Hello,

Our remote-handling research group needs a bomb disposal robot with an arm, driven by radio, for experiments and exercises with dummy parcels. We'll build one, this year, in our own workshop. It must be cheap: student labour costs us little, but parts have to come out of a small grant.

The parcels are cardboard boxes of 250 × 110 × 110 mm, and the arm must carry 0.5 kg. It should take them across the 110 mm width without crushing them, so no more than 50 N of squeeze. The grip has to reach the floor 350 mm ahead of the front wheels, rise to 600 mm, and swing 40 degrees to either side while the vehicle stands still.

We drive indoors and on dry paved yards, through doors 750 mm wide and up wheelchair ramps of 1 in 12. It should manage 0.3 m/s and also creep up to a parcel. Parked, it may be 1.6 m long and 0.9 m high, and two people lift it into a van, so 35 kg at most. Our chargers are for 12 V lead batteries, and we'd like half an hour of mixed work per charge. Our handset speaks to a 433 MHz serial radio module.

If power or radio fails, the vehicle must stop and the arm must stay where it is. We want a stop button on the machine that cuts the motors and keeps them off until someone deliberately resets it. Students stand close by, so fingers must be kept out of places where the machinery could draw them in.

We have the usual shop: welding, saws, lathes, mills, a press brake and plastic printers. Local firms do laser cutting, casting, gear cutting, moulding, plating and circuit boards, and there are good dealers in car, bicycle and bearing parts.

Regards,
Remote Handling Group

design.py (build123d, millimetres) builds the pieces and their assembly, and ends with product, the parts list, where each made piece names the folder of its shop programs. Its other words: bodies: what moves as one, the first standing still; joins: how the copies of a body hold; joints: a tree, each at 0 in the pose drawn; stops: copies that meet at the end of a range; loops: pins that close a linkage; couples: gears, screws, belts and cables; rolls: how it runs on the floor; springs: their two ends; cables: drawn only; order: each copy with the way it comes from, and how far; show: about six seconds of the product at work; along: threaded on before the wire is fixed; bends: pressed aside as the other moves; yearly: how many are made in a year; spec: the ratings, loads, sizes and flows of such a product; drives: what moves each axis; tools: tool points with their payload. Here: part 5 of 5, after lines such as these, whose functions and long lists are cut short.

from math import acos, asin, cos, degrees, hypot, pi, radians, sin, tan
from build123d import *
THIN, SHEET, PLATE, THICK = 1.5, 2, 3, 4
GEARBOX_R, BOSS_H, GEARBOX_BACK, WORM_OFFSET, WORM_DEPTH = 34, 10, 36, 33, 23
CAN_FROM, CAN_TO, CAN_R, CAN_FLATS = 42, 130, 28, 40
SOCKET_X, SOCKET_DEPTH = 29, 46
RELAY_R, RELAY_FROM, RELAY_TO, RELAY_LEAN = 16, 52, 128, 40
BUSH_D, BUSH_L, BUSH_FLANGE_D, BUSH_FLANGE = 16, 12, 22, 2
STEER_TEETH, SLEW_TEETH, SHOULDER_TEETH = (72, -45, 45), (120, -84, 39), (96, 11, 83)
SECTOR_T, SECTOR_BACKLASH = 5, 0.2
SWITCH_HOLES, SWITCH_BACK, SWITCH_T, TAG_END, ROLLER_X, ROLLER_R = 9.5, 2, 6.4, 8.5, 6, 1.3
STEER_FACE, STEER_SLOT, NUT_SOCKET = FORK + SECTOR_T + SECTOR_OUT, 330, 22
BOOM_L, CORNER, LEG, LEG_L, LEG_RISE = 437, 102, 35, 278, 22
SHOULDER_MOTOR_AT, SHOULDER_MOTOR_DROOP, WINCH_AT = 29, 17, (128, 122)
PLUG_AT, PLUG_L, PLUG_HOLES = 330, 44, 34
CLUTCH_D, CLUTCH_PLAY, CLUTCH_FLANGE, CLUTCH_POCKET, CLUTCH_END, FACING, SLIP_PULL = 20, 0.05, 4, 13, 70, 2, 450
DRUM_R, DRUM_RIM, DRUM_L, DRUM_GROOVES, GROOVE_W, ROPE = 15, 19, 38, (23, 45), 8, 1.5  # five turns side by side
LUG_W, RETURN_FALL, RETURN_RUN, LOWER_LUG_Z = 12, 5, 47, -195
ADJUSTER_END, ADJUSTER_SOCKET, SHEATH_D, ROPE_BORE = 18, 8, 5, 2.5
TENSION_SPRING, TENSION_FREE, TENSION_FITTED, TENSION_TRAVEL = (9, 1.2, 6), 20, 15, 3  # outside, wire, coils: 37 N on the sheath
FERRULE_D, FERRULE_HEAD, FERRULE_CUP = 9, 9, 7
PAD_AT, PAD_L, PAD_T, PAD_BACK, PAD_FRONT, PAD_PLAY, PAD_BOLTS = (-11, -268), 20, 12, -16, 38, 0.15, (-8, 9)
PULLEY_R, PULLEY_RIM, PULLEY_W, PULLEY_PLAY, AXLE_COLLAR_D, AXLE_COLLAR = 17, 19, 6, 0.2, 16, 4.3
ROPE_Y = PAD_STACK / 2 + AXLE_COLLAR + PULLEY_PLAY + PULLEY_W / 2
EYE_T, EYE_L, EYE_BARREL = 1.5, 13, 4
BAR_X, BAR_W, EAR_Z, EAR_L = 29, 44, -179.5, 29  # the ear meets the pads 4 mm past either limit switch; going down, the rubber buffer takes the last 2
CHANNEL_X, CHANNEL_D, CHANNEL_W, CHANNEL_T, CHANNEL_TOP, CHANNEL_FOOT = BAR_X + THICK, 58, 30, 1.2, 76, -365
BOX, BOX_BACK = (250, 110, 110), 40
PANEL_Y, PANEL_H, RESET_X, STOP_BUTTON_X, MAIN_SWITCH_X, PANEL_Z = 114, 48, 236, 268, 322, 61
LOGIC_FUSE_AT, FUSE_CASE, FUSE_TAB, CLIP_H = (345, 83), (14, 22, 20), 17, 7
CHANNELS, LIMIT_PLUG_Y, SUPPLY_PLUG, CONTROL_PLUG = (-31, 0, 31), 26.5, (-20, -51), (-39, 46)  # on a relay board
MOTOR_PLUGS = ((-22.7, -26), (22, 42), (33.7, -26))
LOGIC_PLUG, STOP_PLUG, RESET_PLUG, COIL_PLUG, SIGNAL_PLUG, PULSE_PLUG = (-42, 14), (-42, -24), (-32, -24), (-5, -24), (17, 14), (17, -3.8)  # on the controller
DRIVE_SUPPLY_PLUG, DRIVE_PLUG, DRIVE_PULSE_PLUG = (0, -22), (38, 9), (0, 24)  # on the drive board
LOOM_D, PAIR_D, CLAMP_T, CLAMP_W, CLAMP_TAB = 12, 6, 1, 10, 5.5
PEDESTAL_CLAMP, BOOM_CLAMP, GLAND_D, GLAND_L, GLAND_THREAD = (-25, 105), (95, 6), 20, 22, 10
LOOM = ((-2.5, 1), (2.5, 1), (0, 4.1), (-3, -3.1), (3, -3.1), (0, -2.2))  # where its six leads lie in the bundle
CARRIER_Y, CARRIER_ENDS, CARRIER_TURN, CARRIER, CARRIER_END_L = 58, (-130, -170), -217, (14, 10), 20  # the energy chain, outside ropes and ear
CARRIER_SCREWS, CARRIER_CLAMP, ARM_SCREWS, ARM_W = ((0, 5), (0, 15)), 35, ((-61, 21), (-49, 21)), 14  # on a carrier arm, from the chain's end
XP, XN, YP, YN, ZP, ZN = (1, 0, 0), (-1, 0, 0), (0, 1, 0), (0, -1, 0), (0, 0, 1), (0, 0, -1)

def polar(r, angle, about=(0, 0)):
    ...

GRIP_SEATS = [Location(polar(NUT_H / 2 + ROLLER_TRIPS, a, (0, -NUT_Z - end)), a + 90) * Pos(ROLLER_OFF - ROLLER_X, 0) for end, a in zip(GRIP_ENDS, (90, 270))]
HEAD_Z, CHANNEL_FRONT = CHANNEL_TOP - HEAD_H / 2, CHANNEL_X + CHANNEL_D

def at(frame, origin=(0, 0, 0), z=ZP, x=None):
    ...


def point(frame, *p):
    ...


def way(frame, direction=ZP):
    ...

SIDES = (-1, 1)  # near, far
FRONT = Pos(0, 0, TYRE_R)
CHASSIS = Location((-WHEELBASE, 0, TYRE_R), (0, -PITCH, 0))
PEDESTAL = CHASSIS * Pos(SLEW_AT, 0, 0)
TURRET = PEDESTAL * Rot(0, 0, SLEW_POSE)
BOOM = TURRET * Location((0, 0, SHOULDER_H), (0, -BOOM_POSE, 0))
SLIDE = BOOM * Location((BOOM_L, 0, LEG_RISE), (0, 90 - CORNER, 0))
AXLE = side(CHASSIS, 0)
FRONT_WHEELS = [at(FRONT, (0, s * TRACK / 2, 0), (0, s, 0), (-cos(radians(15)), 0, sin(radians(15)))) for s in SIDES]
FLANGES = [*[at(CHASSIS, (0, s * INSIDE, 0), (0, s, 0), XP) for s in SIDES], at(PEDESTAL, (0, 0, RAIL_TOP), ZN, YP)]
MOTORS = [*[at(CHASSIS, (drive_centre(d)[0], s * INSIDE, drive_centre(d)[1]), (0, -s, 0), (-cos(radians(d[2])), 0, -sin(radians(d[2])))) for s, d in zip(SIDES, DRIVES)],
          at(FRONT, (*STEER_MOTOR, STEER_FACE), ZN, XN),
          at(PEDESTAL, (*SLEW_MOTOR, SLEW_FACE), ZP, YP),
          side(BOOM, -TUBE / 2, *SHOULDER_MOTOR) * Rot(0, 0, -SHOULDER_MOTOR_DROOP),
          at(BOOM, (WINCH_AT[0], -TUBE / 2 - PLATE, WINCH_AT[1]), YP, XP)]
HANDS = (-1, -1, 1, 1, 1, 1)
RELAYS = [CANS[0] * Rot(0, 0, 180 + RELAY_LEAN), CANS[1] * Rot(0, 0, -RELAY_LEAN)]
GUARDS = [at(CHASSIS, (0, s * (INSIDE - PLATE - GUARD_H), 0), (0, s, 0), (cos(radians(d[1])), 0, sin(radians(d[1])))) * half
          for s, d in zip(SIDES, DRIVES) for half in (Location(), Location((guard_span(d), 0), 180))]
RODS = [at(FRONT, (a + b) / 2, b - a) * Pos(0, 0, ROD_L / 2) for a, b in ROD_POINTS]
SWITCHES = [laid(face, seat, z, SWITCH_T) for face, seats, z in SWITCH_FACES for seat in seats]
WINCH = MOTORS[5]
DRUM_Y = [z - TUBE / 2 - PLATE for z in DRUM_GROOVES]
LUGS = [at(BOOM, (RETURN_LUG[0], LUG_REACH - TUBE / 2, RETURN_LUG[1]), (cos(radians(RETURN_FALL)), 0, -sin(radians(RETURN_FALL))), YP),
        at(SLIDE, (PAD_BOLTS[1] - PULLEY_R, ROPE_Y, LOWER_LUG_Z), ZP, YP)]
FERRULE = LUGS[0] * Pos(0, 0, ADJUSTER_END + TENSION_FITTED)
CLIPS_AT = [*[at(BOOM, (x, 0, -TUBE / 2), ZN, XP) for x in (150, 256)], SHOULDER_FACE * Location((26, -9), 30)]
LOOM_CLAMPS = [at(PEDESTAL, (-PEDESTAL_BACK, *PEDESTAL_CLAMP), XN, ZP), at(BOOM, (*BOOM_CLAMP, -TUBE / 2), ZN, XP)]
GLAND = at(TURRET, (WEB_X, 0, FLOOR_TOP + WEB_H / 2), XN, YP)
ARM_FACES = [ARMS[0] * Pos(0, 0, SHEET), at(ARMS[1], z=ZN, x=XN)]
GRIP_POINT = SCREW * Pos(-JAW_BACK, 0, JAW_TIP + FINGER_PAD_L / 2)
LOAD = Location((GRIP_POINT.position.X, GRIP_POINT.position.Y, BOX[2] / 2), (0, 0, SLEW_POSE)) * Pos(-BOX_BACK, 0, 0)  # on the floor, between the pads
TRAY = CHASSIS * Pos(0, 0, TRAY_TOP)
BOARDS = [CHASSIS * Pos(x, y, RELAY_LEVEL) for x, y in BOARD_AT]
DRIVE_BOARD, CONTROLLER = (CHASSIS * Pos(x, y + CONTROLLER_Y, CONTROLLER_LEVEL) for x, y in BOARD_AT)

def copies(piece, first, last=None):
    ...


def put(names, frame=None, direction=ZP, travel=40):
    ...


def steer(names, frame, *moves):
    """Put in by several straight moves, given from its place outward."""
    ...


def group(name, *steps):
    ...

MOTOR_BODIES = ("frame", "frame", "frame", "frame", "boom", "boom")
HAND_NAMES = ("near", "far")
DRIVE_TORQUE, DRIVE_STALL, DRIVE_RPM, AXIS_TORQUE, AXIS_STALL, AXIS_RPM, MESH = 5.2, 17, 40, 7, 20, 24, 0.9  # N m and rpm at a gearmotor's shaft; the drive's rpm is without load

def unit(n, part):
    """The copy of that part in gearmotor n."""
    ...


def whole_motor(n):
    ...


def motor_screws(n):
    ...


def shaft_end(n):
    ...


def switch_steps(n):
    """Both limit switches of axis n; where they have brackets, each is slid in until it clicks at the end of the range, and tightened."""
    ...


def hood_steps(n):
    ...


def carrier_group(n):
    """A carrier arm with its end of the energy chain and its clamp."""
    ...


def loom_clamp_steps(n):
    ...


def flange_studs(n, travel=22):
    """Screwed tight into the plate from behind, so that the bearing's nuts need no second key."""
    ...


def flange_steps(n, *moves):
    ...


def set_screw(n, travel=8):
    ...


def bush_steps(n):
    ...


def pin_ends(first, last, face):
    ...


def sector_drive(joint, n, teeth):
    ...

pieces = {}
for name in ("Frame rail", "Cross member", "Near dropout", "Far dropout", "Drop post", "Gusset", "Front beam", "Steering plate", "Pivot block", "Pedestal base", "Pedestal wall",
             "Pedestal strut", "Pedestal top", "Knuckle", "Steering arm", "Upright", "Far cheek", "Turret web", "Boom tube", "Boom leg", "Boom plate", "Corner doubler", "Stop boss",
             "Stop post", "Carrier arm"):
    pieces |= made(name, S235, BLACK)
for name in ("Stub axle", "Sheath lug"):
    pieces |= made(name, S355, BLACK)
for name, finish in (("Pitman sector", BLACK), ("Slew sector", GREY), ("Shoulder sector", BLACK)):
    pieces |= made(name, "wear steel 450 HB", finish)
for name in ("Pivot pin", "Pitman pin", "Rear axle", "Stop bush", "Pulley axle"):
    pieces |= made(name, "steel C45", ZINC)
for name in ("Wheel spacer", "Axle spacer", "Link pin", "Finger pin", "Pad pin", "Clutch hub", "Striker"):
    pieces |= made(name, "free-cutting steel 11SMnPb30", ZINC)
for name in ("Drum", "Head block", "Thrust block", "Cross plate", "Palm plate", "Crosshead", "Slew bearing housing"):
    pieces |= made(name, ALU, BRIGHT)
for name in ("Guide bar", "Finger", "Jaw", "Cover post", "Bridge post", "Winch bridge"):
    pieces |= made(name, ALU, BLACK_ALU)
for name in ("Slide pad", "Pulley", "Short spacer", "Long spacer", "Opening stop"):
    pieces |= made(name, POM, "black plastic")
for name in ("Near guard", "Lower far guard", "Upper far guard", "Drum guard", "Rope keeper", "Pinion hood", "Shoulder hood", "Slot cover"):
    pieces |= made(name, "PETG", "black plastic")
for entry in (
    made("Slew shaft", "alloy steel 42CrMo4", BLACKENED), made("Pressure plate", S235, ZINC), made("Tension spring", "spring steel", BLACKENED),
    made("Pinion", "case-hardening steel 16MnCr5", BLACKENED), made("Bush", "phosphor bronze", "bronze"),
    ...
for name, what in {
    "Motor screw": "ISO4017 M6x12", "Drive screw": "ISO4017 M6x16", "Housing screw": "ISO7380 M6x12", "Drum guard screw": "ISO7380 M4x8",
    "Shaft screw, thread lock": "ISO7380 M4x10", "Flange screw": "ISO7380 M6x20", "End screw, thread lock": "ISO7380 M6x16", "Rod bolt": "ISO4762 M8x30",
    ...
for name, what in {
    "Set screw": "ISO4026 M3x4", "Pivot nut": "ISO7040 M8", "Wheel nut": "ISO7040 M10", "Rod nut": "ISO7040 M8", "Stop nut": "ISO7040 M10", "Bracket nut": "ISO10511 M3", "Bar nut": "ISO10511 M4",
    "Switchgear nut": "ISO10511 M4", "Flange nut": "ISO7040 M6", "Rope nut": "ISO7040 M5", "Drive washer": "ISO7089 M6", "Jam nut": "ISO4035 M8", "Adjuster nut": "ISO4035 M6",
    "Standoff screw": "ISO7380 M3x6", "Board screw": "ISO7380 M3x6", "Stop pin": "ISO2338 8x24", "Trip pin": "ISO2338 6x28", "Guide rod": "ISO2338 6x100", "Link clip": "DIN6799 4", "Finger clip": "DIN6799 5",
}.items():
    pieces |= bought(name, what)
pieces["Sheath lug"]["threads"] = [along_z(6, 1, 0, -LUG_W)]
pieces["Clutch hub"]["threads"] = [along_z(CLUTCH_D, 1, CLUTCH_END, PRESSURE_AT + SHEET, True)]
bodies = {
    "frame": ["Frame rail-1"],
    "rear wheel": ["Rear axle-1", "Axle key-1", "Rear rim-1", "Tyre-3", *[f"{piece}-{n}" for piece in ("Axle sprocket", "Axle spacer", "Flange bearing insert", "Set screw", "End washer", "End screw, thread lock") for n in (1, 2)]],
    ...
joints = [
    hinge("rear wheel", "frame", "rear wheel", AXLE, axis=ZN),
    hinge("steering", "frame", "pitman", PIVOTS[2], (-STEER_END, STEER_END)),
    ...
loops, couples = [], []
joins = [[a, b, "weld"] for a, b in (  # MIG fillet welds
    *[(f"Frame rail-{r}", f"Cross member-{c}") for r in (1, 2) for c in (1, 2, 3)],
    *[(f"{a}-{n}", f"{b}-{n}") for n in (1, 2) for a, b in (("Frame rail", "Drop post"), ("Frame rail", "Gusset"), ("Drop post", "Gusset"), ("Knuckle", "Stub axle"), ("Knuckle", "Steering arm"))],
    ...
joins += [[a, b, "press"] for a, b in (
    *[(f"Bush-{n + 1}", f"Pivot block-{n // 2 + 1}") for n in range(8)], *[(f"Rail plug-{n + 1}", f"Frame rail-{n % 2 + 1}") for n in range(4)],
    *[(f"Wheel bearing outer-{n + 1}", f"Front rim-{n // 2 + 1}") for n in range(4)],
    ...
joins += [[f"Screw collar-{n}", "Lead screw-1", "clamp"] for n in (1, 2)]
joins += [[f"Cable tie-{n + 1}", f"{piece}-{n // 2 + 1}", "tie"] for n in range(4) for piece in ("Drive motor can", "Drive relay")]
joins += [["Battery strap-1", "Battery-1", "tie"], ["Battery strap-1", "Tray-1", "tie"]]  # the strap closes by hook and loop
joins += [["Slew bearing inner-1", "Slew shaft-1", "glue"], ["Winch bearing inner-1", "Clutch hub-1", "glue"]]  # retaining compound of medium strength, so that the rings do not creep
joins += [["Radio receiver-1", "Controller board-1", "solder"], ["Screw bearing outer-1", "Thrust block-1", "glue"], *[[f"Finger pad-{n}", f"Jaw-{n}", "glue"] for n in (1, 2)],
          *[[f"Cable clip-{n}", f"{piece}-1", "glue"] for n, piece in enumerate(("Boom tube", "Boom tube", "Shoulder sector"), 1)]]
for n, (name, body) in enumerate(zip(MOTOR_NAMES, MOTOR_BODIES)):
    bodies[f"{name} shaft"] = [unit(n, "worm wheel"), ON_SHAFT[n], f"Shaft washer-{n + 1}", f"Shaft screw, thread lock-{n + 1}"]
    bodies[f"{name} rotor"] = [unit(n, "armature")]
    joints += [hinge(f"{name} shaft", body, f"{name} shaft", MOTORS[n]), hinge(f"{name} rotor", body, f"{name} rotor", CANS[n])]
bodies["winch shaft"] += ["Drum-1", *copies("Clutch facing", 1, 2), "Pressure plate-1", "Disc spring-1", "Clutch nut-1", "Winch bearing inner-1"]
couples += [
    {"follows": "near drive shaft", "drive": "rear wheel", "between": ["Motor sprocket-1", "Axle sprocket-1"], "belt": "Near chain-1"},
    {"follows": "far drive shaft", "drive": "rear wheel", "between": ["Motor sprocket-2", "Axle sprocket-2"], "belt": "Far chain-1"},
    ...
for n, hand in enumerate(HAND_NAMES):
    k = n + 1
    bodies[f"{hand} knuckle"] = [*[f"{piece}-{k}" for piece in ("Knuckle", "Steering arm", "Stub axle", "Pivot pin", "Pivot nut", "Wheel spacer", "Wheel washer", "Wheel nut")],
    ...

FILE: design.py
order = [
    # the frame is welded, painted and bushed
    put("Frame rail-1"), put(copies("Cross member", 1, 3), CHASSIS, YP), put("Frame rail-2", CHASSIS, YP),
    put(["Near dropout-1", "Far dropout-1"], CHASSIS, ZP), put(copies("Drop post", 1, 2), FRONT, ZN), put("Front beam-1", FRONT, ZN), put(copies("Gusset", 1, 2), FRONT, (-1, 0, -1)),
    put("Pivot block-1", FRONT, YN), put("Pivot block-2", FRONT, YP), put("Pivot block-3", FRONT, XP), put("Stop post-1", FRONT, XN), put("Steering plate-1", FRONT, XN, 160),
    # the pedestal is welded by itself, and then bored and tapped, before it goes on the frame
    group("pedestal", put("Pedestal base-1"), *[put(f"Pedestal {part}-1", CHASSIS) for part in ("wall", "strut", "top")]), put("@pedestal", CHASSIS),
    put(copies("Rail plug", 1, 2), CHASSIS, XN, 15), put(copies("Rail plug", 3, 4), CHASSIS, XP, 15), *bush_steps(0), *bush_steps(1),
    put("Bush-5", FRONT, ZN, 18), steer("Bush-6", FRONT, (0, 0, BUSH_L + 1), (100, 0, 0)), put("Stop pin-1", FRONT, ZN, 45), *loom_clamp_steps(0),
    # slew bearings, motor and turret; the lower bearing's nuts are tightened when the shaft has centred it
    flange_studs(2, 135), *flange_steps(2, (0, 0, 12), (0, 0, 10)),
    group("slew bearing", put("Slew bearing housing-1"), put(["Slew bearing inner-1", "Slew bearing outer-1"], PEDESTAL, ZP, 12)),
    steer("@slew bearing", PEDESTAL, (0, 0, -14), (76, 0, 0), (0, -120, 0)), put(copies("Housing screw", 1, 2), PEDESTAL, ZP, 14),
    *switch_steps(1), steer(whole_motor(3), PEDESTAL, (0, 0, -24), (0, -200, 0)), *motor_screws(3), *shaft_end(3),
    group("turret", put("Slew sector-1"), *[put(f"{piece}-1", TURRET) for piece in ("Upright", "Far cheek", "Shoulder sector", "Turret web")],
          put("Slew shaft-1", TURRET, ZN), put(copies("Turret screw, thread lock", 1, 4), TURRET, ZP, 14),
          put("Upright plug-1", TURRET), put("Gland-1", TURRET, XN), put("Gland nut-1", TURRET, XP, 12), put("Stop bush-1", TURRET, ZN), put("Stop bolt-1", TURRET, ZN), put("Stop nut-1", TURRET),
          *switch_steps(2), put(copies("Bracket nut", 1, 4), TURRET, YP, 8), put("Cable clip-3", CLIPS_AT[2], ZP, 10)),
    put("@turret", TURRET, ZP, 170), put("End washer-3", TURRET, ZN, 6), put("End screw, thread lock-3", TURRET, ZN, 16), set_screw(2), *hood_steps(1),
    # steering; the sector is slid in over its stop pin, and dropped on it
    *switch_steps(0), steer(whole_motor(2), MOTORS[2], (0, 0, -PLATE), (*polar(60, STEER_SLOT), 0), (120, 0, 30)), *motor_screws(2), *shaft_end(2),
    steer("Pitman sector-1", FRONT, (0, 0, SECTOR_T + 0.5), (130, 0, 0)), put("Pitman pin-1", FRONT, ZN, 80), put("Pivot nut-3", FRONT, ZP, 20),
    put("Trip pin-1", FRONT, ZP, 30), *hood_steps(0),
]
for n, (hand, s) in enumerate(zip(HAND_NAMES, SIDES)):
    k, wheel = n + 1, FRONT_WHEELS[n]
    order += [
        group(f"{hand} knuckle", put(f"Knuckle-{k}"), put(f"Stub axle-{k}", wheel), put(f"Steering arm-{k}", FRONT, XP)),
        put(f"@{hand} knuckle", wheel, ZP, 60), put(f"Pivot pin-{k}", FRONT, ZN, 85), put(f"Pivot nut-{k}", FRONT, ZP, 20),
        group(f"{hand} rod", put(f"Steering rod-{k}"), put(f"Jam nut-{2 * k - 1}", RODS[n], ZN, 25), put(f"Jam nut-{2 * k}", RODS[n], ZP, 25),
              put([f"Rod end-{2 * k - 1}", f"Rod end ball-{2 * k - 1}"], RODS[n], ZN, 25), put([f"Rod end-{2 * k}", f"Rod end ball-{2 * k}"], RODS[n], ZP, 25)),
        put(f"@{hand} rod", FRONT), put(copies("Rod bolt", 2 * k - 1, 2 * k), FRONT), put(copies("Rod nut", 2 * k - 1, 2 * k), FRONT, ZN, 20),
        group(f"{hand} wheel", put(f"Front rim-{k}"), put(f"Tyre-{k}", wheel, ZP, 100), put([f"Wheel bearing inner-{2 * k - 1}", f"Wheel bearing outer-{2 * k - 1}"], wheel, ZN),
              put(f"Wheel spacer-{k}", wheel, ZP, 70), put([f"Wheel bearing inner-{2 * k}", f"Wheel bearing outer-{2 * k}"], wheel)),
        put(f"@{hand} wheel", wheel, ZP, 100), put(f"Wheel washer-{k}", wheel), put(f"Wheel nut-{k}", wheel),
    ]
# rear drive: the motors go on first, with their screws snug in the slots
for n in (0, 1):
    order += [put(whole_motor(n), MOTORS[n], ZN, 50), *motor_screws(n), *shaft_end(n), flange_studs(n)]
order += [
    group("rear wheel", put("Rear axle-1"), put("Axle key-1", AXLE, XP), put("Rear rim-1", AXLE, ZP, 150), put("Tyre-3", AXLE, ZP, 150),
          *[put(f"{piece}-{n + 1}", FLANGES[n], ZP, 60) for piece in ("Axle sprocket", "Axle spacer") for n in (0, 1)]),
    put("@rear wheel", CHASSIS, ZN, 160),
    *[step for n in (0, 1) for step in (*flange_steps(n, (0, 0, 22)), put(f"End washer-{n + 1}", FLANGES[n], ZP, 8), put(f"End screw, thread lock-{n + 1}", FLANGES[n], ZP, 16), set_screw(n))],
    # each chain is closed by its connecting link, with the clip toward the wheel; its motor is slid out until it sags 3 mm, and the screws are tightened with an open spanner
    {"put": ["Near chain-1"], "in_place": "threaded"}, {"put": ["Far chain-1"], "in_place": "threaded"},
    *[put(name, guard, YP, 45) for name, guard in zip(("Near guard-1", "Near guard-2", "Lower far guard-1", "Upper far guard-1"), GUARDS)],
    put(copies("Guard screw", 1, 4), CHASSIS, YN, 15), put(copies("Guard screw", 5, 8), CHASSIS, YP, 15),
    *[put(f"Drive relay-{n + 1}", RELAYS[n], XP) for n in (0, 1)], *[{"put": [tie], "in_place": "tied"} for tie in copies("Cable tie", 1, 4)],
    # supply and boards: the battery weights the tail before the arm goes on
    group("tray", put("Tray-1"),
          put(["Stop button-1", "Stop button head-1"], TRAY, YP, 50), put("Stop button nut-1", TRAY, YN, 50),
          put(["Reset button-1", "Reset button head-1"], TRAY, YP, 50), put("Reset button nut-1", TRAY, YN, 50),
          put(["Main switch-1", "Main switch key-1"], TRAY, YP, 50), put("Main switch nut-1", TRAY, YN, 50),
          put(["Main fuse-1", "Logic fuse-1", "Bus block-1", "Contactor-1"], TRAY), put(copies("Switchgear screw", 1, 6), TRAY), put(copies("Switchgear nut", 1, 6), TRAY, ZN)),
    put("@tray", TRAY, ZP, 100), put(copies("Cover post", 1, 4), TRAY), put(copies("Post bolt", 1, 4), TRAY, ZN),
    put("Battery-1", TRAY, ZP, 100), {"put": ["Battery strap-1"], "in_place": "tied"},
    group("deck", put("Deck-1"), put(copies("Low standoff", 1, 12), CHASSIS), put(copies("Standoff screw", 1, 12), CHASSIS, ZN)),
    put("@deck", CHASSIS), put(copies("Deck screw", 1, 4), CHASSIS),
    put(copies("Relay board", 1, 2), CHASSIS), put(copies("Board screw", 1, 4), CHASSIS), put(copies("High standoff", 1, 8), CHASSIS), put("Drive board-1", CHASSIS),
    group("controller", put("Controller board-1"), put("Radio receiver-1", CHASSIS)), put("@controller", CHASSIS), put(copies("Board screw", 5, 12), CHASSIS),
    # boom; the clutch is set and the ropes are wound on the drum at the bench
    group("clutch", put("Clutch hub-1"), *[put(name, WINCH, ZP, 60) for name in ("Clutch facing-1", "Drum-1", "Clutch facing-2", "Pressure plate-1", "Disc spring-1", "Clutch nut-1")]),

    group("boom", put("Boom tube-1"), put("Pivot block-4", BOOM, XN), put("Corner doubler-1", BOOM, XP), put("Boom leg-1", BOOM, XP), put("Boom plate-1", BOOM, YN), put("Stop boss-1", BOOM),
          put(copies("Sheath lug", 1, 2), BOOM, YP), *bush_steps(3), put("Leg plug-1", SLIDE), put(whole_motor(4), BOOM, YP, 50), *motor_screws(4),
          put(copies("Bridge post", 1, 2), WINCH, ZP, 20), put(copies("Bridge screw", 1, 2), WINCH, ZN, 15), put(whole_motor(5), BOOM, YN, 50), *motor_screws(5),
          put("Drum guard-1", WINCH, ZP, 25), put(copies("Drum guard screw", 1, 2), WINCH, ZP, 12),
          put("@clutch", WINCH, ZP, 50), put("Shaft washer-6", WINCH, ZP, 60), put("Shaft screw, thread lock-6", WINCH, ZP, 70),
          group("bridge", put("Winch bridge-1"), put(["Winch bearing inner-1", "Winch bearing outer-1"], WINCH, ZP, 10)), put("@bridge", WINCH, ZP, 12), put(copies("Bridge screw", 3, 4), WINCH, ZP, 15),
          *[put(f"{piece}-{n + 1}", LUGS[n], ZP, 25) for piece in ("Adjuster nut", "Rope adjuster") for n in (0, 1)], put("Tension spring-1", FERRULE, ZP, 10), put("Sheath ferrule-1", FERRULE, ZP, 25),
          put("Boom connector-1", BOOM, ZP, 10), put(copies("Connector screw", 1, 2), BOOM, ZP, 12), *switch_steps(3),
          put(copies("Cable clip", 1, 2), BOOM, ZN, 10), *loom_clamp_steps(1), carrier_group(0), put("@carrier arm 1", SLIDE, YP, 40), put(copies("Leg screw", 5, 6), SLIDE, XN, 10)),
    put("@boom", BOOM, XP, 150), put("Pivot pin-3", BOOM, YN, 120), put("Pivot nut-4", BOOM, YP, 40), *shaft_end(4), *hood_steps(2),
    put("Stop bush-2", BOOM, YN, 30), put("Stop bolt-2", BOOM, YN, 35),
    put("Slot cover-1", BOOM, YN, 15), put(copies("Slot cover bolt", 1, 2), BOOM, YN, 22), steer("Bracket nut-7", BOOM, (0, 4.5, 0), (0, 0, -40)), steer("Bracket nut-8", BOOM, (0, 4.5, 0), (-50, 0, 0)),
    # rail and gripper, on the bench
    group("screw", put("Lead screw-1"), put("Screw gear-1", SLIDE, ZP, 20), set_screw(3),
          group("head block", put("Head block-1"), put("Head bush-1", SLIDE, ZN, 15)), put("@head block", SLIDE, ZN, 510), put("Screw collar-1", SLIDE, ZN, 100),
          group("thrust block", put("Thrust block-1"), put("Guide rod-1", SLIDE, ZN), put("Opening stop-1", SLIDE, ZN, 95), put(["Screw bearing inner-1", "Screw bearing outer-1"], SLIDE, ZN)),
          put("@thrust block", SLIDE, ZN, 100), put("Screw collar-2", SLIDE, ZN, 90),
          group("crosshead", put("Crosshead-1"), put("Lead nut-1", SLIDE), put(copies("Lead nut screw", 1, 2), SLIDE)), put("@crosshead", SLIDE, ZN, 70)),
    group("head", put("Cross plate-1"), put(["Gripper motor-1", "Gripper motor shaft-1"], SLIDE), put(copies("Gripper motor screw", 1, 3), SLIDE, ZN), put("Buffer-1", SLIDE, ZN),
          put("Motor gear-1", SLIDE, ZN), set_screw(4)),
    group("palm", put("Palm plate-1"), *switch_steps(4)),
    group("rail", put("Perforated rail-1"), put("Guide bar-1", SLIDE, XN), put("Striker-1", SLIDE, XN), put(copies("Bar screw", 4, 5), SLIDE, XN), put(copies("Bar nut", 1, 2), SLIDE, XP, 12),
          carrier_group(1), put("@carrier arm 2", SLIDE, YP, 30), put(copies("Bracket bolt", 5, 6), SLIDE, XP, 14), put(copies("Bracket nut", 5, 6), SLIDE, XN, 10),
          put("@screw", SLIDE, YP, 50), put(copies("Bar screw", 1, 3), SLIDE, XN), put("Head screw, thread lock-1", SLIDE, XP),
          put("@head", SLIDE), put(copies("Cross plate screw", 1, 2), SLIDE),
          put("Rope eye-1", SLIDE, XN), put("Rope eye-2", SLIDE, XN), put("Rope screw-1", SLIDE, XN), put("Rope nut-1", SLIDE, XP),
          *[step for n, s in enumerate(SIDES) for step in (
              group(f"finger {n + 1}", put(f"Finger-{n + 1}"), put(f"Jaw-{n + 1}", SLIDE, (0, -s, 0)), put(copies("Jaw screw", 2 * n + 1, 2 * n + 2), SLIDE, (0, s, 0)),
                    put(f"Finger pad-{n + 1}", SLIDE, (0, -s, 0))), put(f"@finger {n + 1}", SLIDE, (0, s, 0)),
              put(copies("Link", 2 * n + 1, 2 * n + 2), SLIDE, (0, s, 0)), put(copies("Link pin", 2 * n + 1, 2 * n + 2), SLIDE, XP, 25),
              put(copies("Link clip", 2 * n + 1, 2 * n + 2), SLIDE, ZN, 10))],
          steer("@palm", SLIDE, (0, 0, -4.5), (40, 0, 0)), put(copies("Palm screw", 1, 2), SLIDE, XP), put(copies("Long spacer", 1, 2) + copies("Short spacer", 1, 2), SLIDE, ZN, 20),
          put(copies("Finger pin", 1, 2), SLIDE, XP, 75), put(copies("Finger clip", 1, 2), SLIDE, ZN, 12)),
    put("@rail", SLIDE, XP, 60), put(copies("Slide pad", 1, 2), SLIDE, YN, 15), put(copies("Slide pad", 3, 4), SLIDE, YP, 15),
    put(copies("Pad pin", 1, 2) + copies("Pulley axle", 1, 2), SLIDE, YP, 65), *pin_ends(1, 4, YN), *pin_ends(5, 6, YP),
    put(copies("Pulley", 1, 2), SLIDE, YP, 15), put(copies("Rope keeper", 1, 2), SLIDE, YP, 20), *pin_ends(7, 8, YP),
    put("Cover-1", CHASSIS, ZP, 60), put(copies("Cover screw", 1, 4), CHASSIS), put("Dummy box-1", LOAD, XP, 200),
]


# ---------------------------------------------------------------- cables and ropes
def stations_on(body, frame):
    """Gives the points of a cable on that body, with the cable's heading where it matters."""
    return lambda x, y, z, heading=None: (body, Vector(point(frame, x, y, z)), heading and Vector(way(frame, heading)))


def cable(d, colour, *stations):
    """A cable through its stations; where no heading is given, it follows the neighbours."""
    through = []
    for n, (body, place, heading) in enumerate(stations):
        steps = [b[1] - a[1] for a, b in zip(stations[max(n - 1, 0):n + 1], stations[max(n - 1, 0) + 1:n + 2])]
        heading = heading or sum((step.normalized() for step in steps), Vector()).normalized()
        through.append([body, [round(v, 2) for v in place], [round(v, 3) for v in heading]])
    return {"d": d, "finish": colour if colour == "steel" else f"{colour} plastic", "through": through}


on_frame, on_turret, on_boom = stations_on("frame", CHASSIS), stations_on("turret", TURRET), stations_on("boom", BOOM)
on_leg, on_rail, on_drum = stations_on("boom", SLIDE), stations_on("rail", SLIDE), stations_on("winch shaft", BOOM)
on_controller, on_drive_board, on_front = stations_on("frame", CONTROLLER), stations_on("frame", DRIVE_BOARD), stations_on("frame", FRONT)


def on_board(n, x, y, z, heading=None):
    return stations_on("frame", BOARDS[n])(x, y, z, heading)


def motor_plug(channel):
    """Out of the plug of a channel, and toward the near side."""
    board, (x, y) = channel // 3, MOTOR_PLUGS[channel % 3]
    return on_board(board, x, y, 13, ZP), on_board(board, x + 8, y - 16, 30, (0.5, -1, 0))


def drive_plug(n):
    """Out of the drive board toward the near side, and back under the cover beside the battery."""
    x, y, z = SIDES[n] * DRIVE_PLUG[0], DRIVE_PLUG[1], 56 + 6 * n
    return on_drive_board(x, y, 13, ZP), on_drive_board(x - 4, y - 24, 34, YN), on_frame(396 + 20 * n, -22 - 8 * n, 92), on_frame(372, -56, z + 6), on_frame(330, -58, z, XN), on_frame(236, -58, z, XN)


def limit_plug(channel):
    """Out of the plug, and over the relays."""
    board, x = channel // 3, CHANNELS[channel % 3]
    return on_board(board, x, LIMIT_PLUG_Y, 9, ZP), on_board(board, x + 3, LIMIT_PLUG_Y - 14, 27, YN), on_board(board, x + 6, -14, 28, YN)


def motor_socket(n):
    return stations_on(MOTOR_BODIES[n], MOTORS[n])(SOCKET_X, HANDS[n] * WORM_OFFSET, -SOCKET_DEPTH, ZP)


def switch_tags(n, body, heading=YP, x=0):
    return stations_on(body, SWITCHES[n])(x, -TAG_END, SWITCH_T / 2, heading)


def relay_tags(n, can, offset, heading):
    return stations_on("frame", RELAYS[n])(CAN_R + (2 * can + 1) * RELAY_R, offset, RELAY_FROM, heading)


def in_loom(n, first, last):
    """Lead n of the arm's bundle, between two of its stations."""
    return [stations_on(body, place)(*LOOM[n], 0, ZP) for body, place in LOOM_WAY[first:last]]


def through_clip(n, offset):
    return stations_on("turret" if n == 2 else "boom", CLIPS_AT[n])(0, offset, CLIP_H, XP)


def in_carrier(offset):
    """Down from the leg's arm, round the turn of the energy chain, and up to the rail's arm."""
    back, front, y = -LEG / 2 + CARRIER[1] / 2, CHANNEL_FRONT - CHANNEL_T - SHEET - CARRIER[1] / 2, CARRIER_Y + offset
    return (on_leg(back, y, CARRIER_ENDS[0], ZN), on_leg(back, y, CARRIER_TURN, ZN), on_leg((back + front) / 2, y, CARRIER_TURN - (front - back) / 2, XP),
            on_rail(front, y, CARRIER_TURN, ZP), on_rail(front, y, CARRIER_ENDS[1], ZP))


def over_the_slide(s):
    """From the boom connector round the corner, and from clamp to clamp through the energy chain."""
    offset, high = s * PAIR_D / 4, PAIR_D / 2 + CLAMP_T
    return (on_boom(PLUG_AT + 12.5, 2 + 2 * s, 26, XP), on_boom(385, 25 + offset, 10), on_leg(-20, 52 + offset, -58), stations_on("boom", ARM_FACES[0])(offset, CARRIER_CLAMP + CLAMP_W / 2, high, YN),
            *in_carrier(offset), stations_on("rail", ARM_FACES[1])(-offset, CARRIER_CLAMP + CLAMP_W / 2, high, YP))


def round_pulley(z, *angles):
    return [on_leg(polar(PULLEY_R, a)[0] + PAD_BOLTS[1], ROPE_Y, polar(PULLEY_R, a)[1] + z, (sin(radians(a)) * s, 0, -cos(radians(a)) * s))
            for s in [1 if angles[0] > angles[1] else -1] for a in angles]


def round_drum(stations, groove, angle, sense):
    x, z = polar(DRUM_R, angle, WINCH_AT)
    return stations(x, DRUM_Y[groove], z, (sense * sin(radians(angle)), 0, -sense * cos(radians(angle))))


# The bundle: through the pedestal's clamp, round a loop for the slew, through the gland, round a bow for the shoulder, and through the boom's clamp
LOOM_WAY = [*[("frame", at(LOOM_CLAMPS[0], (x, 0, LOOM_D / 2 + CLAMP_T), XP, YP)) for x in (-CLAMP_W, CLAMP_W / 2)],
            ("frame", at(PEDESTAL, (-66, -24, 138), (-3, 0, 2), YP)), ("turret", at(TURRET, (-84, -12, 168), ZP, YP)),
            *[("turret", at(GLAND, (0, 0, z), ZN, XP)) for z in (GLAND_L + 6, -GLAND_THREAD - 6)],
            ("turret", at(TURRET, (24, 12, 184), (1, 1, -0.2), (-1, 1, 0))), ("boom", at(BOOM, (58, 36, -52), (3, 0, 1), YP)),
            *[("boom", at(LOOM_CLAMPS[1], (x, 0, LOOM_D / 2 + CLAMP_T), XP, YN)) for x in (-CLAMP_W / 2, CLAMP_W / 2)]]
on_ferrule, on_lower_lug = stations_on("ferrule", FERRULE), stations_on("boom", LUGS[1])
SHEATH = (on_ferrule(0, 0, FERRULE_HEAD - FERRULE_CUP, ZP), on_ferrule(0, 0, FERRULE_HEAD + 4, ZP), on_boom(268, 9, 80), on_boom(312, 15, 46), on_boom(352, 22, 14), on_boom(398, 28, -6),
          on_leg(-17, 36, -74), on_lower_lug(0, 0, ADJUSTER_END + 8, ZN), on_lower_lug(0, 0, ADJUSTER_END - ADJUSTER_SOCKET, ZN))
SWITCH_TAGS_Z = [-(seat * Pos(0, -TAG_END)).position.Y for seat in GRIP_SEATS]
WIRE_COLOURS = ("#7a5238", "#b03030", "#d8d8dc", "#202024", "#6a5a9a", "#b8b8c4", "#3a4a8a", "#8a4a5a", "#9a9a70")

# Supply rails
#   12 V battery, 7 Ah, through the 40 A fuse and the main switch: the controller and the contactor's coil (2 A fuse, 0.35 mm2)
#   12 V motors, 31 A with all at their rating, through the contactor to the bus block: both relay boards and the drive board (6 mm2)
#   5 V logic, 0.5 A, from the controller's converter: Arduino Nano and radio
# Loads and inputs
#   drive motors, 5.6 A, 18 A stalled: a 10 A fuse and a 2.6 milliohm transistor each on the drive board, and a 40 A twin relay each that reverses them; yellow 2.5 mm2 pairs
#   the twin relays are piloted by the small channel of the rear board, whose limit plug is bridged
#   steering and slew motors, 4.8 A, 15 A stalled: the large channels of the rear board, each with a 10 A fuse, two 30 A relays and a 2.6 milliohm transistor; 1.5 mm2 pairs
#   shoulder and winch motors, the same: the large channels of the front board; 1.5 mm2 pairs through the turret's gland
#   travel, steering, slew, shoulder and winch have a pulse line each, at 1 kHz: it starts and stops them softly, inches them at a fifth of their speed,
#   and cuts them even if a contact has welded; travel is ramped over half a second, 1.0 m/s2 where the tyre grips to 1.4, and creeps at 0.1 m/s
#   gripper motor, 1 A, 3 A stalled: the small channel of the front board, with a 1 A fuse that resets; it closes through 18 ohms, at 0.55 A; a 0.5 mm2 pair by way of the boom connector
#   limit switches: each breaks the coil of the relay that drives toward it; three cores of 0.35 mm2 to each axis
#   stop button: it drops the controller's self-holding relay, and the contactor with it; both stay out when it is released, until the reset button is pressed
#   the Nano reads that relay, and its transistor lets the contactor in only with a radio signal, and after every command has been at rest
#   the worms hold every load, so there are no brakes; the operator works by eye, so there are no encoders; there are no fans
cables = [
    # battery, fuse, main switch, contactor, bus block
    cable(4.5, "red", on_frame(218, -16, 84, XN), on_frame(186, -26, 88), on_frame(163, -37, 59, ZN)),
    cable(4.5, "red", on_frame(163, -55, 59, ZP), on_frame(162, -34, 100), on_frame(176, 24, 106), on_frame(230, 66, 104), on_frame(296, 78, 101), on_frame(322, 81, 69.5, ZN)),
    cable(4.5, "red", on_frame(322, 92, 69.5, ZP), on_frame(296, 88, 104), on_frame(236, 74, 108), on_frame(192, 42, 100), on_frame(178, 37, 75, ZN)),
    cable(4.5, "red", on_frame(178, 19, 75, ZP), on_frame(188, -4, 94), on_frame(196, -28, 76), on_frame(192, -37, 53, ZN)),
    cable(4.5, "black", on_frame(218, 40, 84, XN), on_frame(200, 22, 84), on_frame(208, -20, 72), on_frame(202, -46, 74), on_frame(192, -55, 53, ZN)),
    # bus block to the three boards, and drive board to the drive relays
    cable(6, "black", on_frame(202, -44, 42, XP), on_frame(270, -42, 42), on_frame(350, -50, 44), on_frame(380, -50, 66), on_frame(400, -32, 90, (1, 1.6, 0)), on_board(0, *SUPPLY_PLUG, 17, ZN)),
    cable(6, "#30343c", on_frame(202, -52, 42, XP), on_frame(270, -49, 40), on_frame(380, -54, 43), on_frame(460, -52, 46), on_frame(494, -50, 68), on_frame(515, -32, 90, (1, 1.6, 0)), on_board(1, *SUPPLY_PLUG, 17, ZN)),
    cable(6, "black", on_frame(202, -58, 42, XP), on_frame(270, -56, 40), on_frame(350, -58, 44), on_frame(388, -62, 62), on_frame(420, -40, 100), on_frame(444, 0, 122, (0.3, 1, 0)),
          on_drive_board(*DRIVE_SUPPLY_PLUG, 17, ZN)),
    cable(5, "#c8c880", *drive_plug(0), on_frame(200, -72, 60), on_frame(174, -78, 60), on_frame(162, -98, 55), on_frame(148, -114, 46), on_frame(114, -136, 18), on_frame(90, -146, 2), relay_tags(0, 1, 0, ZP)),
    cable(5, "#c8c880", *drive_plug(1), on_frame(212, -30, 58), on_frame(210, 20, 50), on_frame(211, 66, 46), on_frame(207, 92, 42), on_frame(202, 116, 41), on_frame(176, 142, 40), relay_tags(1, 1, 0, ZP)),
    cable(4, "#88a838", relay_tags(0, 0, 6, ZN), on_frame(84, -150, 44), motor_socket(0)),
    cable(4, "#88a838", relay_tags(1, 0, 6, ZN), on_frame(142, 146, 76), on_frame(140, 146, 96), motor_socket(1)),
    # pilot lead of the drive relays, which loops along the near rail
    cable(4, "#c8c880", *motor_plug(1), on_frame(478, 40, 76), on_frame(472, 8, 77), on_frame(444, -22, 84), on_frame(420, -58, 60), on_frame(392, -98, 44), on_frame(364, -110, 40), on_frame(312, -110, 40), on_frame(281, -110, 13),
          on_frame(243, -110, 6), on_frame(213, -110, 28), on_frame(186, -111, 50), on_frame(146, -120, 56), on_frame(108, -128, 26), relay_tags(0, 0, -7, ZP)),
    cable(3, "#c8c880", relay_tags(0, 1, 8, ZN), on_frame(100, -140, -10), on_frame(160, -80, -4), on_frame(170, 0, 0), on_frame(172, 100, 2), on_frame(156, 140, 44), relay_tags(1, 0, -7, ZP)),
    *[cable(1.2, "black", limit_plug(1)[0], on_board(0, 4 * s, LIMIT_PLUG_Y + 4, 22), on_board(0, 6 * s, LIMIT_PLUG_Y - 3, 20), on_board(0, 2.5 * s, LIMIT_PLUG_Y, 9, ZN)) for s in SIDES],
    # controller: supply, stop button, reset button, contactor coil, and the drive board's pulses
    cable(2, "red", on_frame(328, 88, 67.5, (1, 0, 1)), on_frame(339, 88, 69), on_frame(346, 89, 55, ZN)),
    cable(3, "red", on_frame(345, 77, 55, ZP), on_frame(358, 76, 70), on_frame(384, 84, 76), on_frame(430, 90, 100), on_frame(492, 70, 130), on_controller(LOGIC_PLUG[0], LOGIC_PLUG[1] + 2, 13, ZN)),
    cable(3, "black", on_frame(198, -46, 47, ZP), on_frame(226, -42, 66), on_frame(300, -40, 66), on_frame(372, -39, 70), on_frame(400, -14, 96), on_frame(440, 20, 118), on_frame(498, 52, 124),
          on_controller(LOGIC_PLUG[0], LOGIC_PLUG[1] - 2, 13, ZN)),
    cable(3, "#b8b8c4", on_frame(278, 80, 61, XP), on_frame(294, 92, 76), on_frame(300, 116, 84, YP), on_frame(307, 128, 92), on_frame(316, 126, 119), on_frame(343, 126, 130), on_frame(366, 126, 118),
          on_frame(390, 122, 96), on_frame(424, 96, 106), on_frame(474, 48, 136), on_frame(514, 30, 120), on_controller(*STOP_PLUG, 8, ZN)),
    cable(3, "#b8b8c4", on_frame(RESET_X, PANEL_Y - 28, PANEL_Z, YN), on_frame(240, 70, 80), on_frame(250, 62, 104), on_frame(280, 42, 107), on_frame(364, 0, 107), on_frame(379.5, -6, 97, ZN),
          on_frame(381, 2, 84), on_frame(392, 11, 84), on_frame(420, 12, 116), on_frame(470, 22, 134), on_frame(524, 26, 124), on_controller(*RESET_PLUG, 8, ZN)),
    cable(3, "#b8b8c4", on_frame(189, 28, 75, ZP), on_frame(210, 26, 102), on_frame(260, 18, 104), on_frame(364, -8, 107), on_frame(379.5, -14, 97, ZN), on_frame(381, -5, 83), on_frame(393, 5, 84),
          on_frame(422, 7, 118), on_frame(480, 16, 138), on_frame(548, 24, 132), on_controller(*COIL_PLUG, 8, ZN)),
    cable(2.5, "#6a5a9a", on_controller(*PULSE_PLUG, 8, ZP), on_frame(566, 50, 128), on_frame(500, 66, 138), on_frame(458, 73, 120), on_drive_board(*DRIVE_PULSE_PLUG, 8, ZN)),
    # controller to the relay boards: ground, six signals and two pulse lines to each, as single wires
    *[cable(1.8, colour, on_controller(-SIGNAL_PLUG[0], SIGNAL_PLUG[1] + 2.5 * k, 8, ZP), on_frame(518 + 5 * k, 74 + 4 * k, 130 + 9 * sin(2 * k)),
            on_frame(476 + 9 * k, 86 - 3 * k, 118 + 8 * cos(3 * k)), on_frame(432 + 8 * k, 92 + 5 * cos(k), 108 + 14 * sin(k * k)),
            on_board(0, CONTROL_PLUG[0] + 2.5 * k, CONTROL_PLUG[1], 9, ZN)) for k, colour in enumerate(WIRE_COLOURS, -4)],
    *[cable(1.8, colour, on_controller(SIGNAL_PLUG[0], SIGNAL_PLUG[1] - 2.5 * k, 8, ZP), on_frame(568 + 5 * k, 78 - 2 * k, 128 + 10 * cos(2 * k)),
            on_frame(552 + 6 * k, 102 + 3 * sin(3 * k), 108), on_frame(532 + 3 * k, 95, 82),
            on_board(1, CONTROL_PLUG[0] + 2.5 * k, CONTROL_PLUG[1], 9, ZN)) for k, colour in enumerate(WIRE_COLOURS, -4)],
    # steering; the lead of its switches sags beside the near rail
    cable(5, "#24485c", *motor_plug(0), on_frame(480, -40, 66), on_frame(548, -54, 60), on_frame(584, -52, 34, ZN), on_frame(602, -36, 2), on_frame(660, 12, 4), motor_socket(2)),
    cable(3, "#5a4048", *limit_plug(0), on_frame(450, -30, 72), on_frame(496, -88, 52), on_frame(514, -110, 32), on_frame(516, -110, -3), on_frame(527, -110, -25), on_frame(545, -110, -35),
          on_frame(564, -108, -26), on_frame(582, -94, -2), on_frame(620, -62, -14), on_frame(720, -62, -52), on_front(30, -62, 54), on_front(70, -46, 51), switch_tags(0, "frame")),
    cable(2, "black", switch_tags(0, "frame", YN, -8), on_front(84, -20, 56), on_front(84, 20, 56), switch_tags(1, "frame", x=-8)),
    # slew
    cable(5, "black", *motor_plug(2), on_frame(514, -34, 62), on_frame(560, -36, 44), on_frame(630, -58, 44), on_frame(712, -60, 48), on_frame(742, -42, 70), motor_socket(3)),
    cable(3, "#7a5238", *limit_plug(2), on_frame(506, -6, 86), on_frame(560, -32, 84), on_frame(630, -66, 110), on_frame(676, -76, 146), on_frame(712, -66, 154), switch_tags(2, "frame")),
    cable(2, "black", switch_tags(2, "frame", YN, 8), on_frame(702, -67, 153), on_frame(660, -65, 152), on_frame(632, -58, 142), on_frame(627, 0, 128), on_frame(632, 58, 142), on_frame(660, 65, 152),
          on_frame(702, 67, 153), switch_tags(3, "frame", x=8)),
    # shoulder and winch
    cable(5, "black", *motor_plug(3), on_frame(584, -22, 66), on_frame(620, -22, 70), *in_loom(1, 0, 10), on_boom(124, 26, -16), on_boom(134, 54, 20), on_boom(130, 58, 60), motor_socket(4)),
    cable(3, "#7a5238", *limit_plug(3), on_frame(566, -6, 76), on_frame(616, -20, 76), *in_loom(5, 0, 6), on_turret(22, -14, 184), on_turret(28, -32, 194), on_turret(19, -38, 214), through_clip(2, 0),
          on_turret(48, -38, 231), on_turret(72, -36, 243), switch_tags(4, "turret", x=8)),
    cable(2, "black", switch_tags(4, "turret", YN), on_turret(72, -37, 272), on_turret(56, -37.5, 296), on_turret(32, -37, 312), switch_tags(5, "turret")),
    cable(5, "black", *motor_plug(5), on_frame(618, -30, 68), *in_loom(0, 0, 10), on_boom(124, -10, -22), on_boom(146, -42, -6), on_boom(155, -74, 44), on_boom(157, -80, 76), motor_socket(5)),
    # gripper and slide: three thin cables sag under the boom to its connector
    *[cable(3, colour, *start, on_frame(612 + 3 * k, -18 + 3 * k, 74), *in_loom(lead, 0, 10), through_clip(0, 3.1 * k), on_boom(200, -4 * k, -36 - 10 * k), through_clip(1, 3.1 * k),
            on_boom(286 + k, 20 - k, -15), on_boom(296, 23, 16 + 3 * k), on_boom(PLUG_AT - 12.5, 4 * k, 26, XP))
      for k, lead, colour, start in ((-1, 4, "#a08878", limit_plug(4)), (0, 2, "#7a5238", (*motor_plug(4), on_frame(596, 30, 76))), (1, 3, "black", limit_plug(5)))],
    cable(3, "black", on_boom(PLUG_AT + 12.5, -4, 26, XP), on_boom(384, 10, 20), on_boom(402, 19, 2), on_leg(-22, 22, -40), switch_tags(7, "boom")),
    cable(2, "black", switch_tags(7, "boom", YN, -8), on_leg(-15, 24, -60), on_leg(-16, 20, -90, ZN), on_leg(-16, 20, -200, ZN), on_leg(-16, 24, -221), switch_tags(6, "boom", x=-8)),
    cable(3, "black", *over_the_slide(1), on_rail(82, 44, -96), on_rail(78, 10, -50), on_rail(78, 8, 0), on_rail(80, 26, 56), on_rail(84, 27, 130), on_rail(86, 24, 166), on_rail(86, 8, 161, (0, -1, -2))),
    cable(3, "black", *over_the_slide(-1), on_rail(80, 40, -112), on_rail(74, 18, -130), on_rail(74, 4, -190), on_rail(84, 8, -300), on_rail(86, 22, -340), on_rail(87, 14, -356),
          on_rail(87.8, 5, SWITCH_TAGS_Z[1], (0, -1, -1))),
    cable(CARRIER[1], "black", *in_carrier(0)),
    cable(2, "black", on_rail(87.8, 5, SWITCH_TAGS_Z[1], YP), on_rail(87.8, 17, -376), on_rail(87.8, 17, -420), on_rail(87.8, 16, -441), on_rail(87.8, 11, SWITCH_TAGS_Z[0], (0, -1, -1))),
    # a spare core hangs from the corner
    cable(1, "#807060", on_boom(PLUG_AT + 12.5, 6, 22, XP), on_boom(378, 16, 4), on_boom(378, 14, -34), on_boom(355, 11, -81), on_boom(330, 9, -144), on_boom(294, 6, -204), on_boom(293, 7, -252)),
    # the hoist rope runs bare to the corner; the return rope goes through its sheath and round the lower pulley
    # each has from one and a half to four turns on the drum, and ends in a nipple inside it; these are not drawn
    cable(ROPE, "steel", round_drum(on_drum, 1, 130, 1), round_drum(on_boom, 1, 72, 1), *round_pulley(PAD_AT[0], 60, 0), on_rail(BAR_X - EYE_BARREL / 2, ROPE_Y, EAR_Z + EYE_L, ZN)),
    cable(ROPE, "steel", round_drum(on_drum, 0, 210, -1), round_drum(on_boom, 0, 270 - RETURN_FALL, -1), *SHEATH, *round_pulley(PAD_AT[1], 180, 225, 270, 315, 360),
          on_rail(BAR_X - EYE_T - EYE_BARREL / 2, ROPE_Y, EAR_Z - EYE_L, ZP)),
    cable(SHEATH_D, "black", *SHEATH),
]
product = {
    "name": "Three-wheeled bomb disposal robot with arm and gripper",
    "yearly": 1,
    "pieces": pieces,
    "bodies": bodies,
    "joins": joins,
    "joints": joints,
    "loops": loops,
    "couples": couples,
    "bends": [[f"Switch lever-{2 * n + k}", striker] for n, striker in enumerate(("Trip pin-1", "Stop bush-1", "Stop bolt-2", "Striker-1", "Crosshead-1")) for k in (1, 2)],
    "stops": [{"joint": "tensioner", "at": -TENSION_TRAVEL, "between": ["Sheath ferrule-1", "Rope adjuster-1"]}],
    "springs": [{"copy": "Tension spring-1", "from": ["boom", point(LUGS[0], 0, 0, ADJUSTER_END)], "to": ["ferrule", point(FERRULE, 0, 0, 0)]}],
    "rolls": {"along": [1, 0, 0], "wheels": [["near wheel", "Tyre-1"], ["far wheel", "Tyre-2"], ["rear wheel", "Tyre-3"]], "driven_by": "rear wheel"},
    "drives": [
        *[{"joint": "rear wheel", "by": [unit(n, "motor can"), unit(n, "armature")], "rated": DRIVE_TORQUE, "peak": DRIVE_STALL, "speed": 6 * DRIVE_RPM} for n in (0, 1)],
        sector_drive("steering", 2, STEER_TEETH), sector_drive("slew", 3, SLEW_TEETH), sector_drive("shoulder", 4, SHOULDER_TEETH),
        {"joint": "slide", "by": [unit(5, "motor can"), unit(5, "armature")], "rated": 380, "peak": SLIP_PULL, "speed": round(AXIS_RPM * pi * DRUM_R / 30)},
        {"joint": "grip", "by": ["Gripper motor-1", "Gripper motor shaft-1"], "rated": 240, "peak": 600, "speed": 4.3},
    ],
    "tools": [{"on": "Finger pad-1", "at": point(GRIP_POINT, 0, -BOX[1] / 2, 0), "payload_kg": 0.5}],
    "cables": cables,
    "order": order,
    "show": [
        {"move": {"slide": 120, "shoulder": 25}, "seconds": 1.5},
        {"move": {"rear wheel": 150, "steering": 25}, "seconds": 1.5},
        {"move": {"slew": 45, "steering": 0}, "seconds": 1.3},
        {"move": {"slide": 0, "shoulder": 4}, "seconds": 1.2},
        {"move": {"grip": 12}, "seconds": 0.8},
    ],
    "spec": {"grams": 24000, "volts": 12},
}
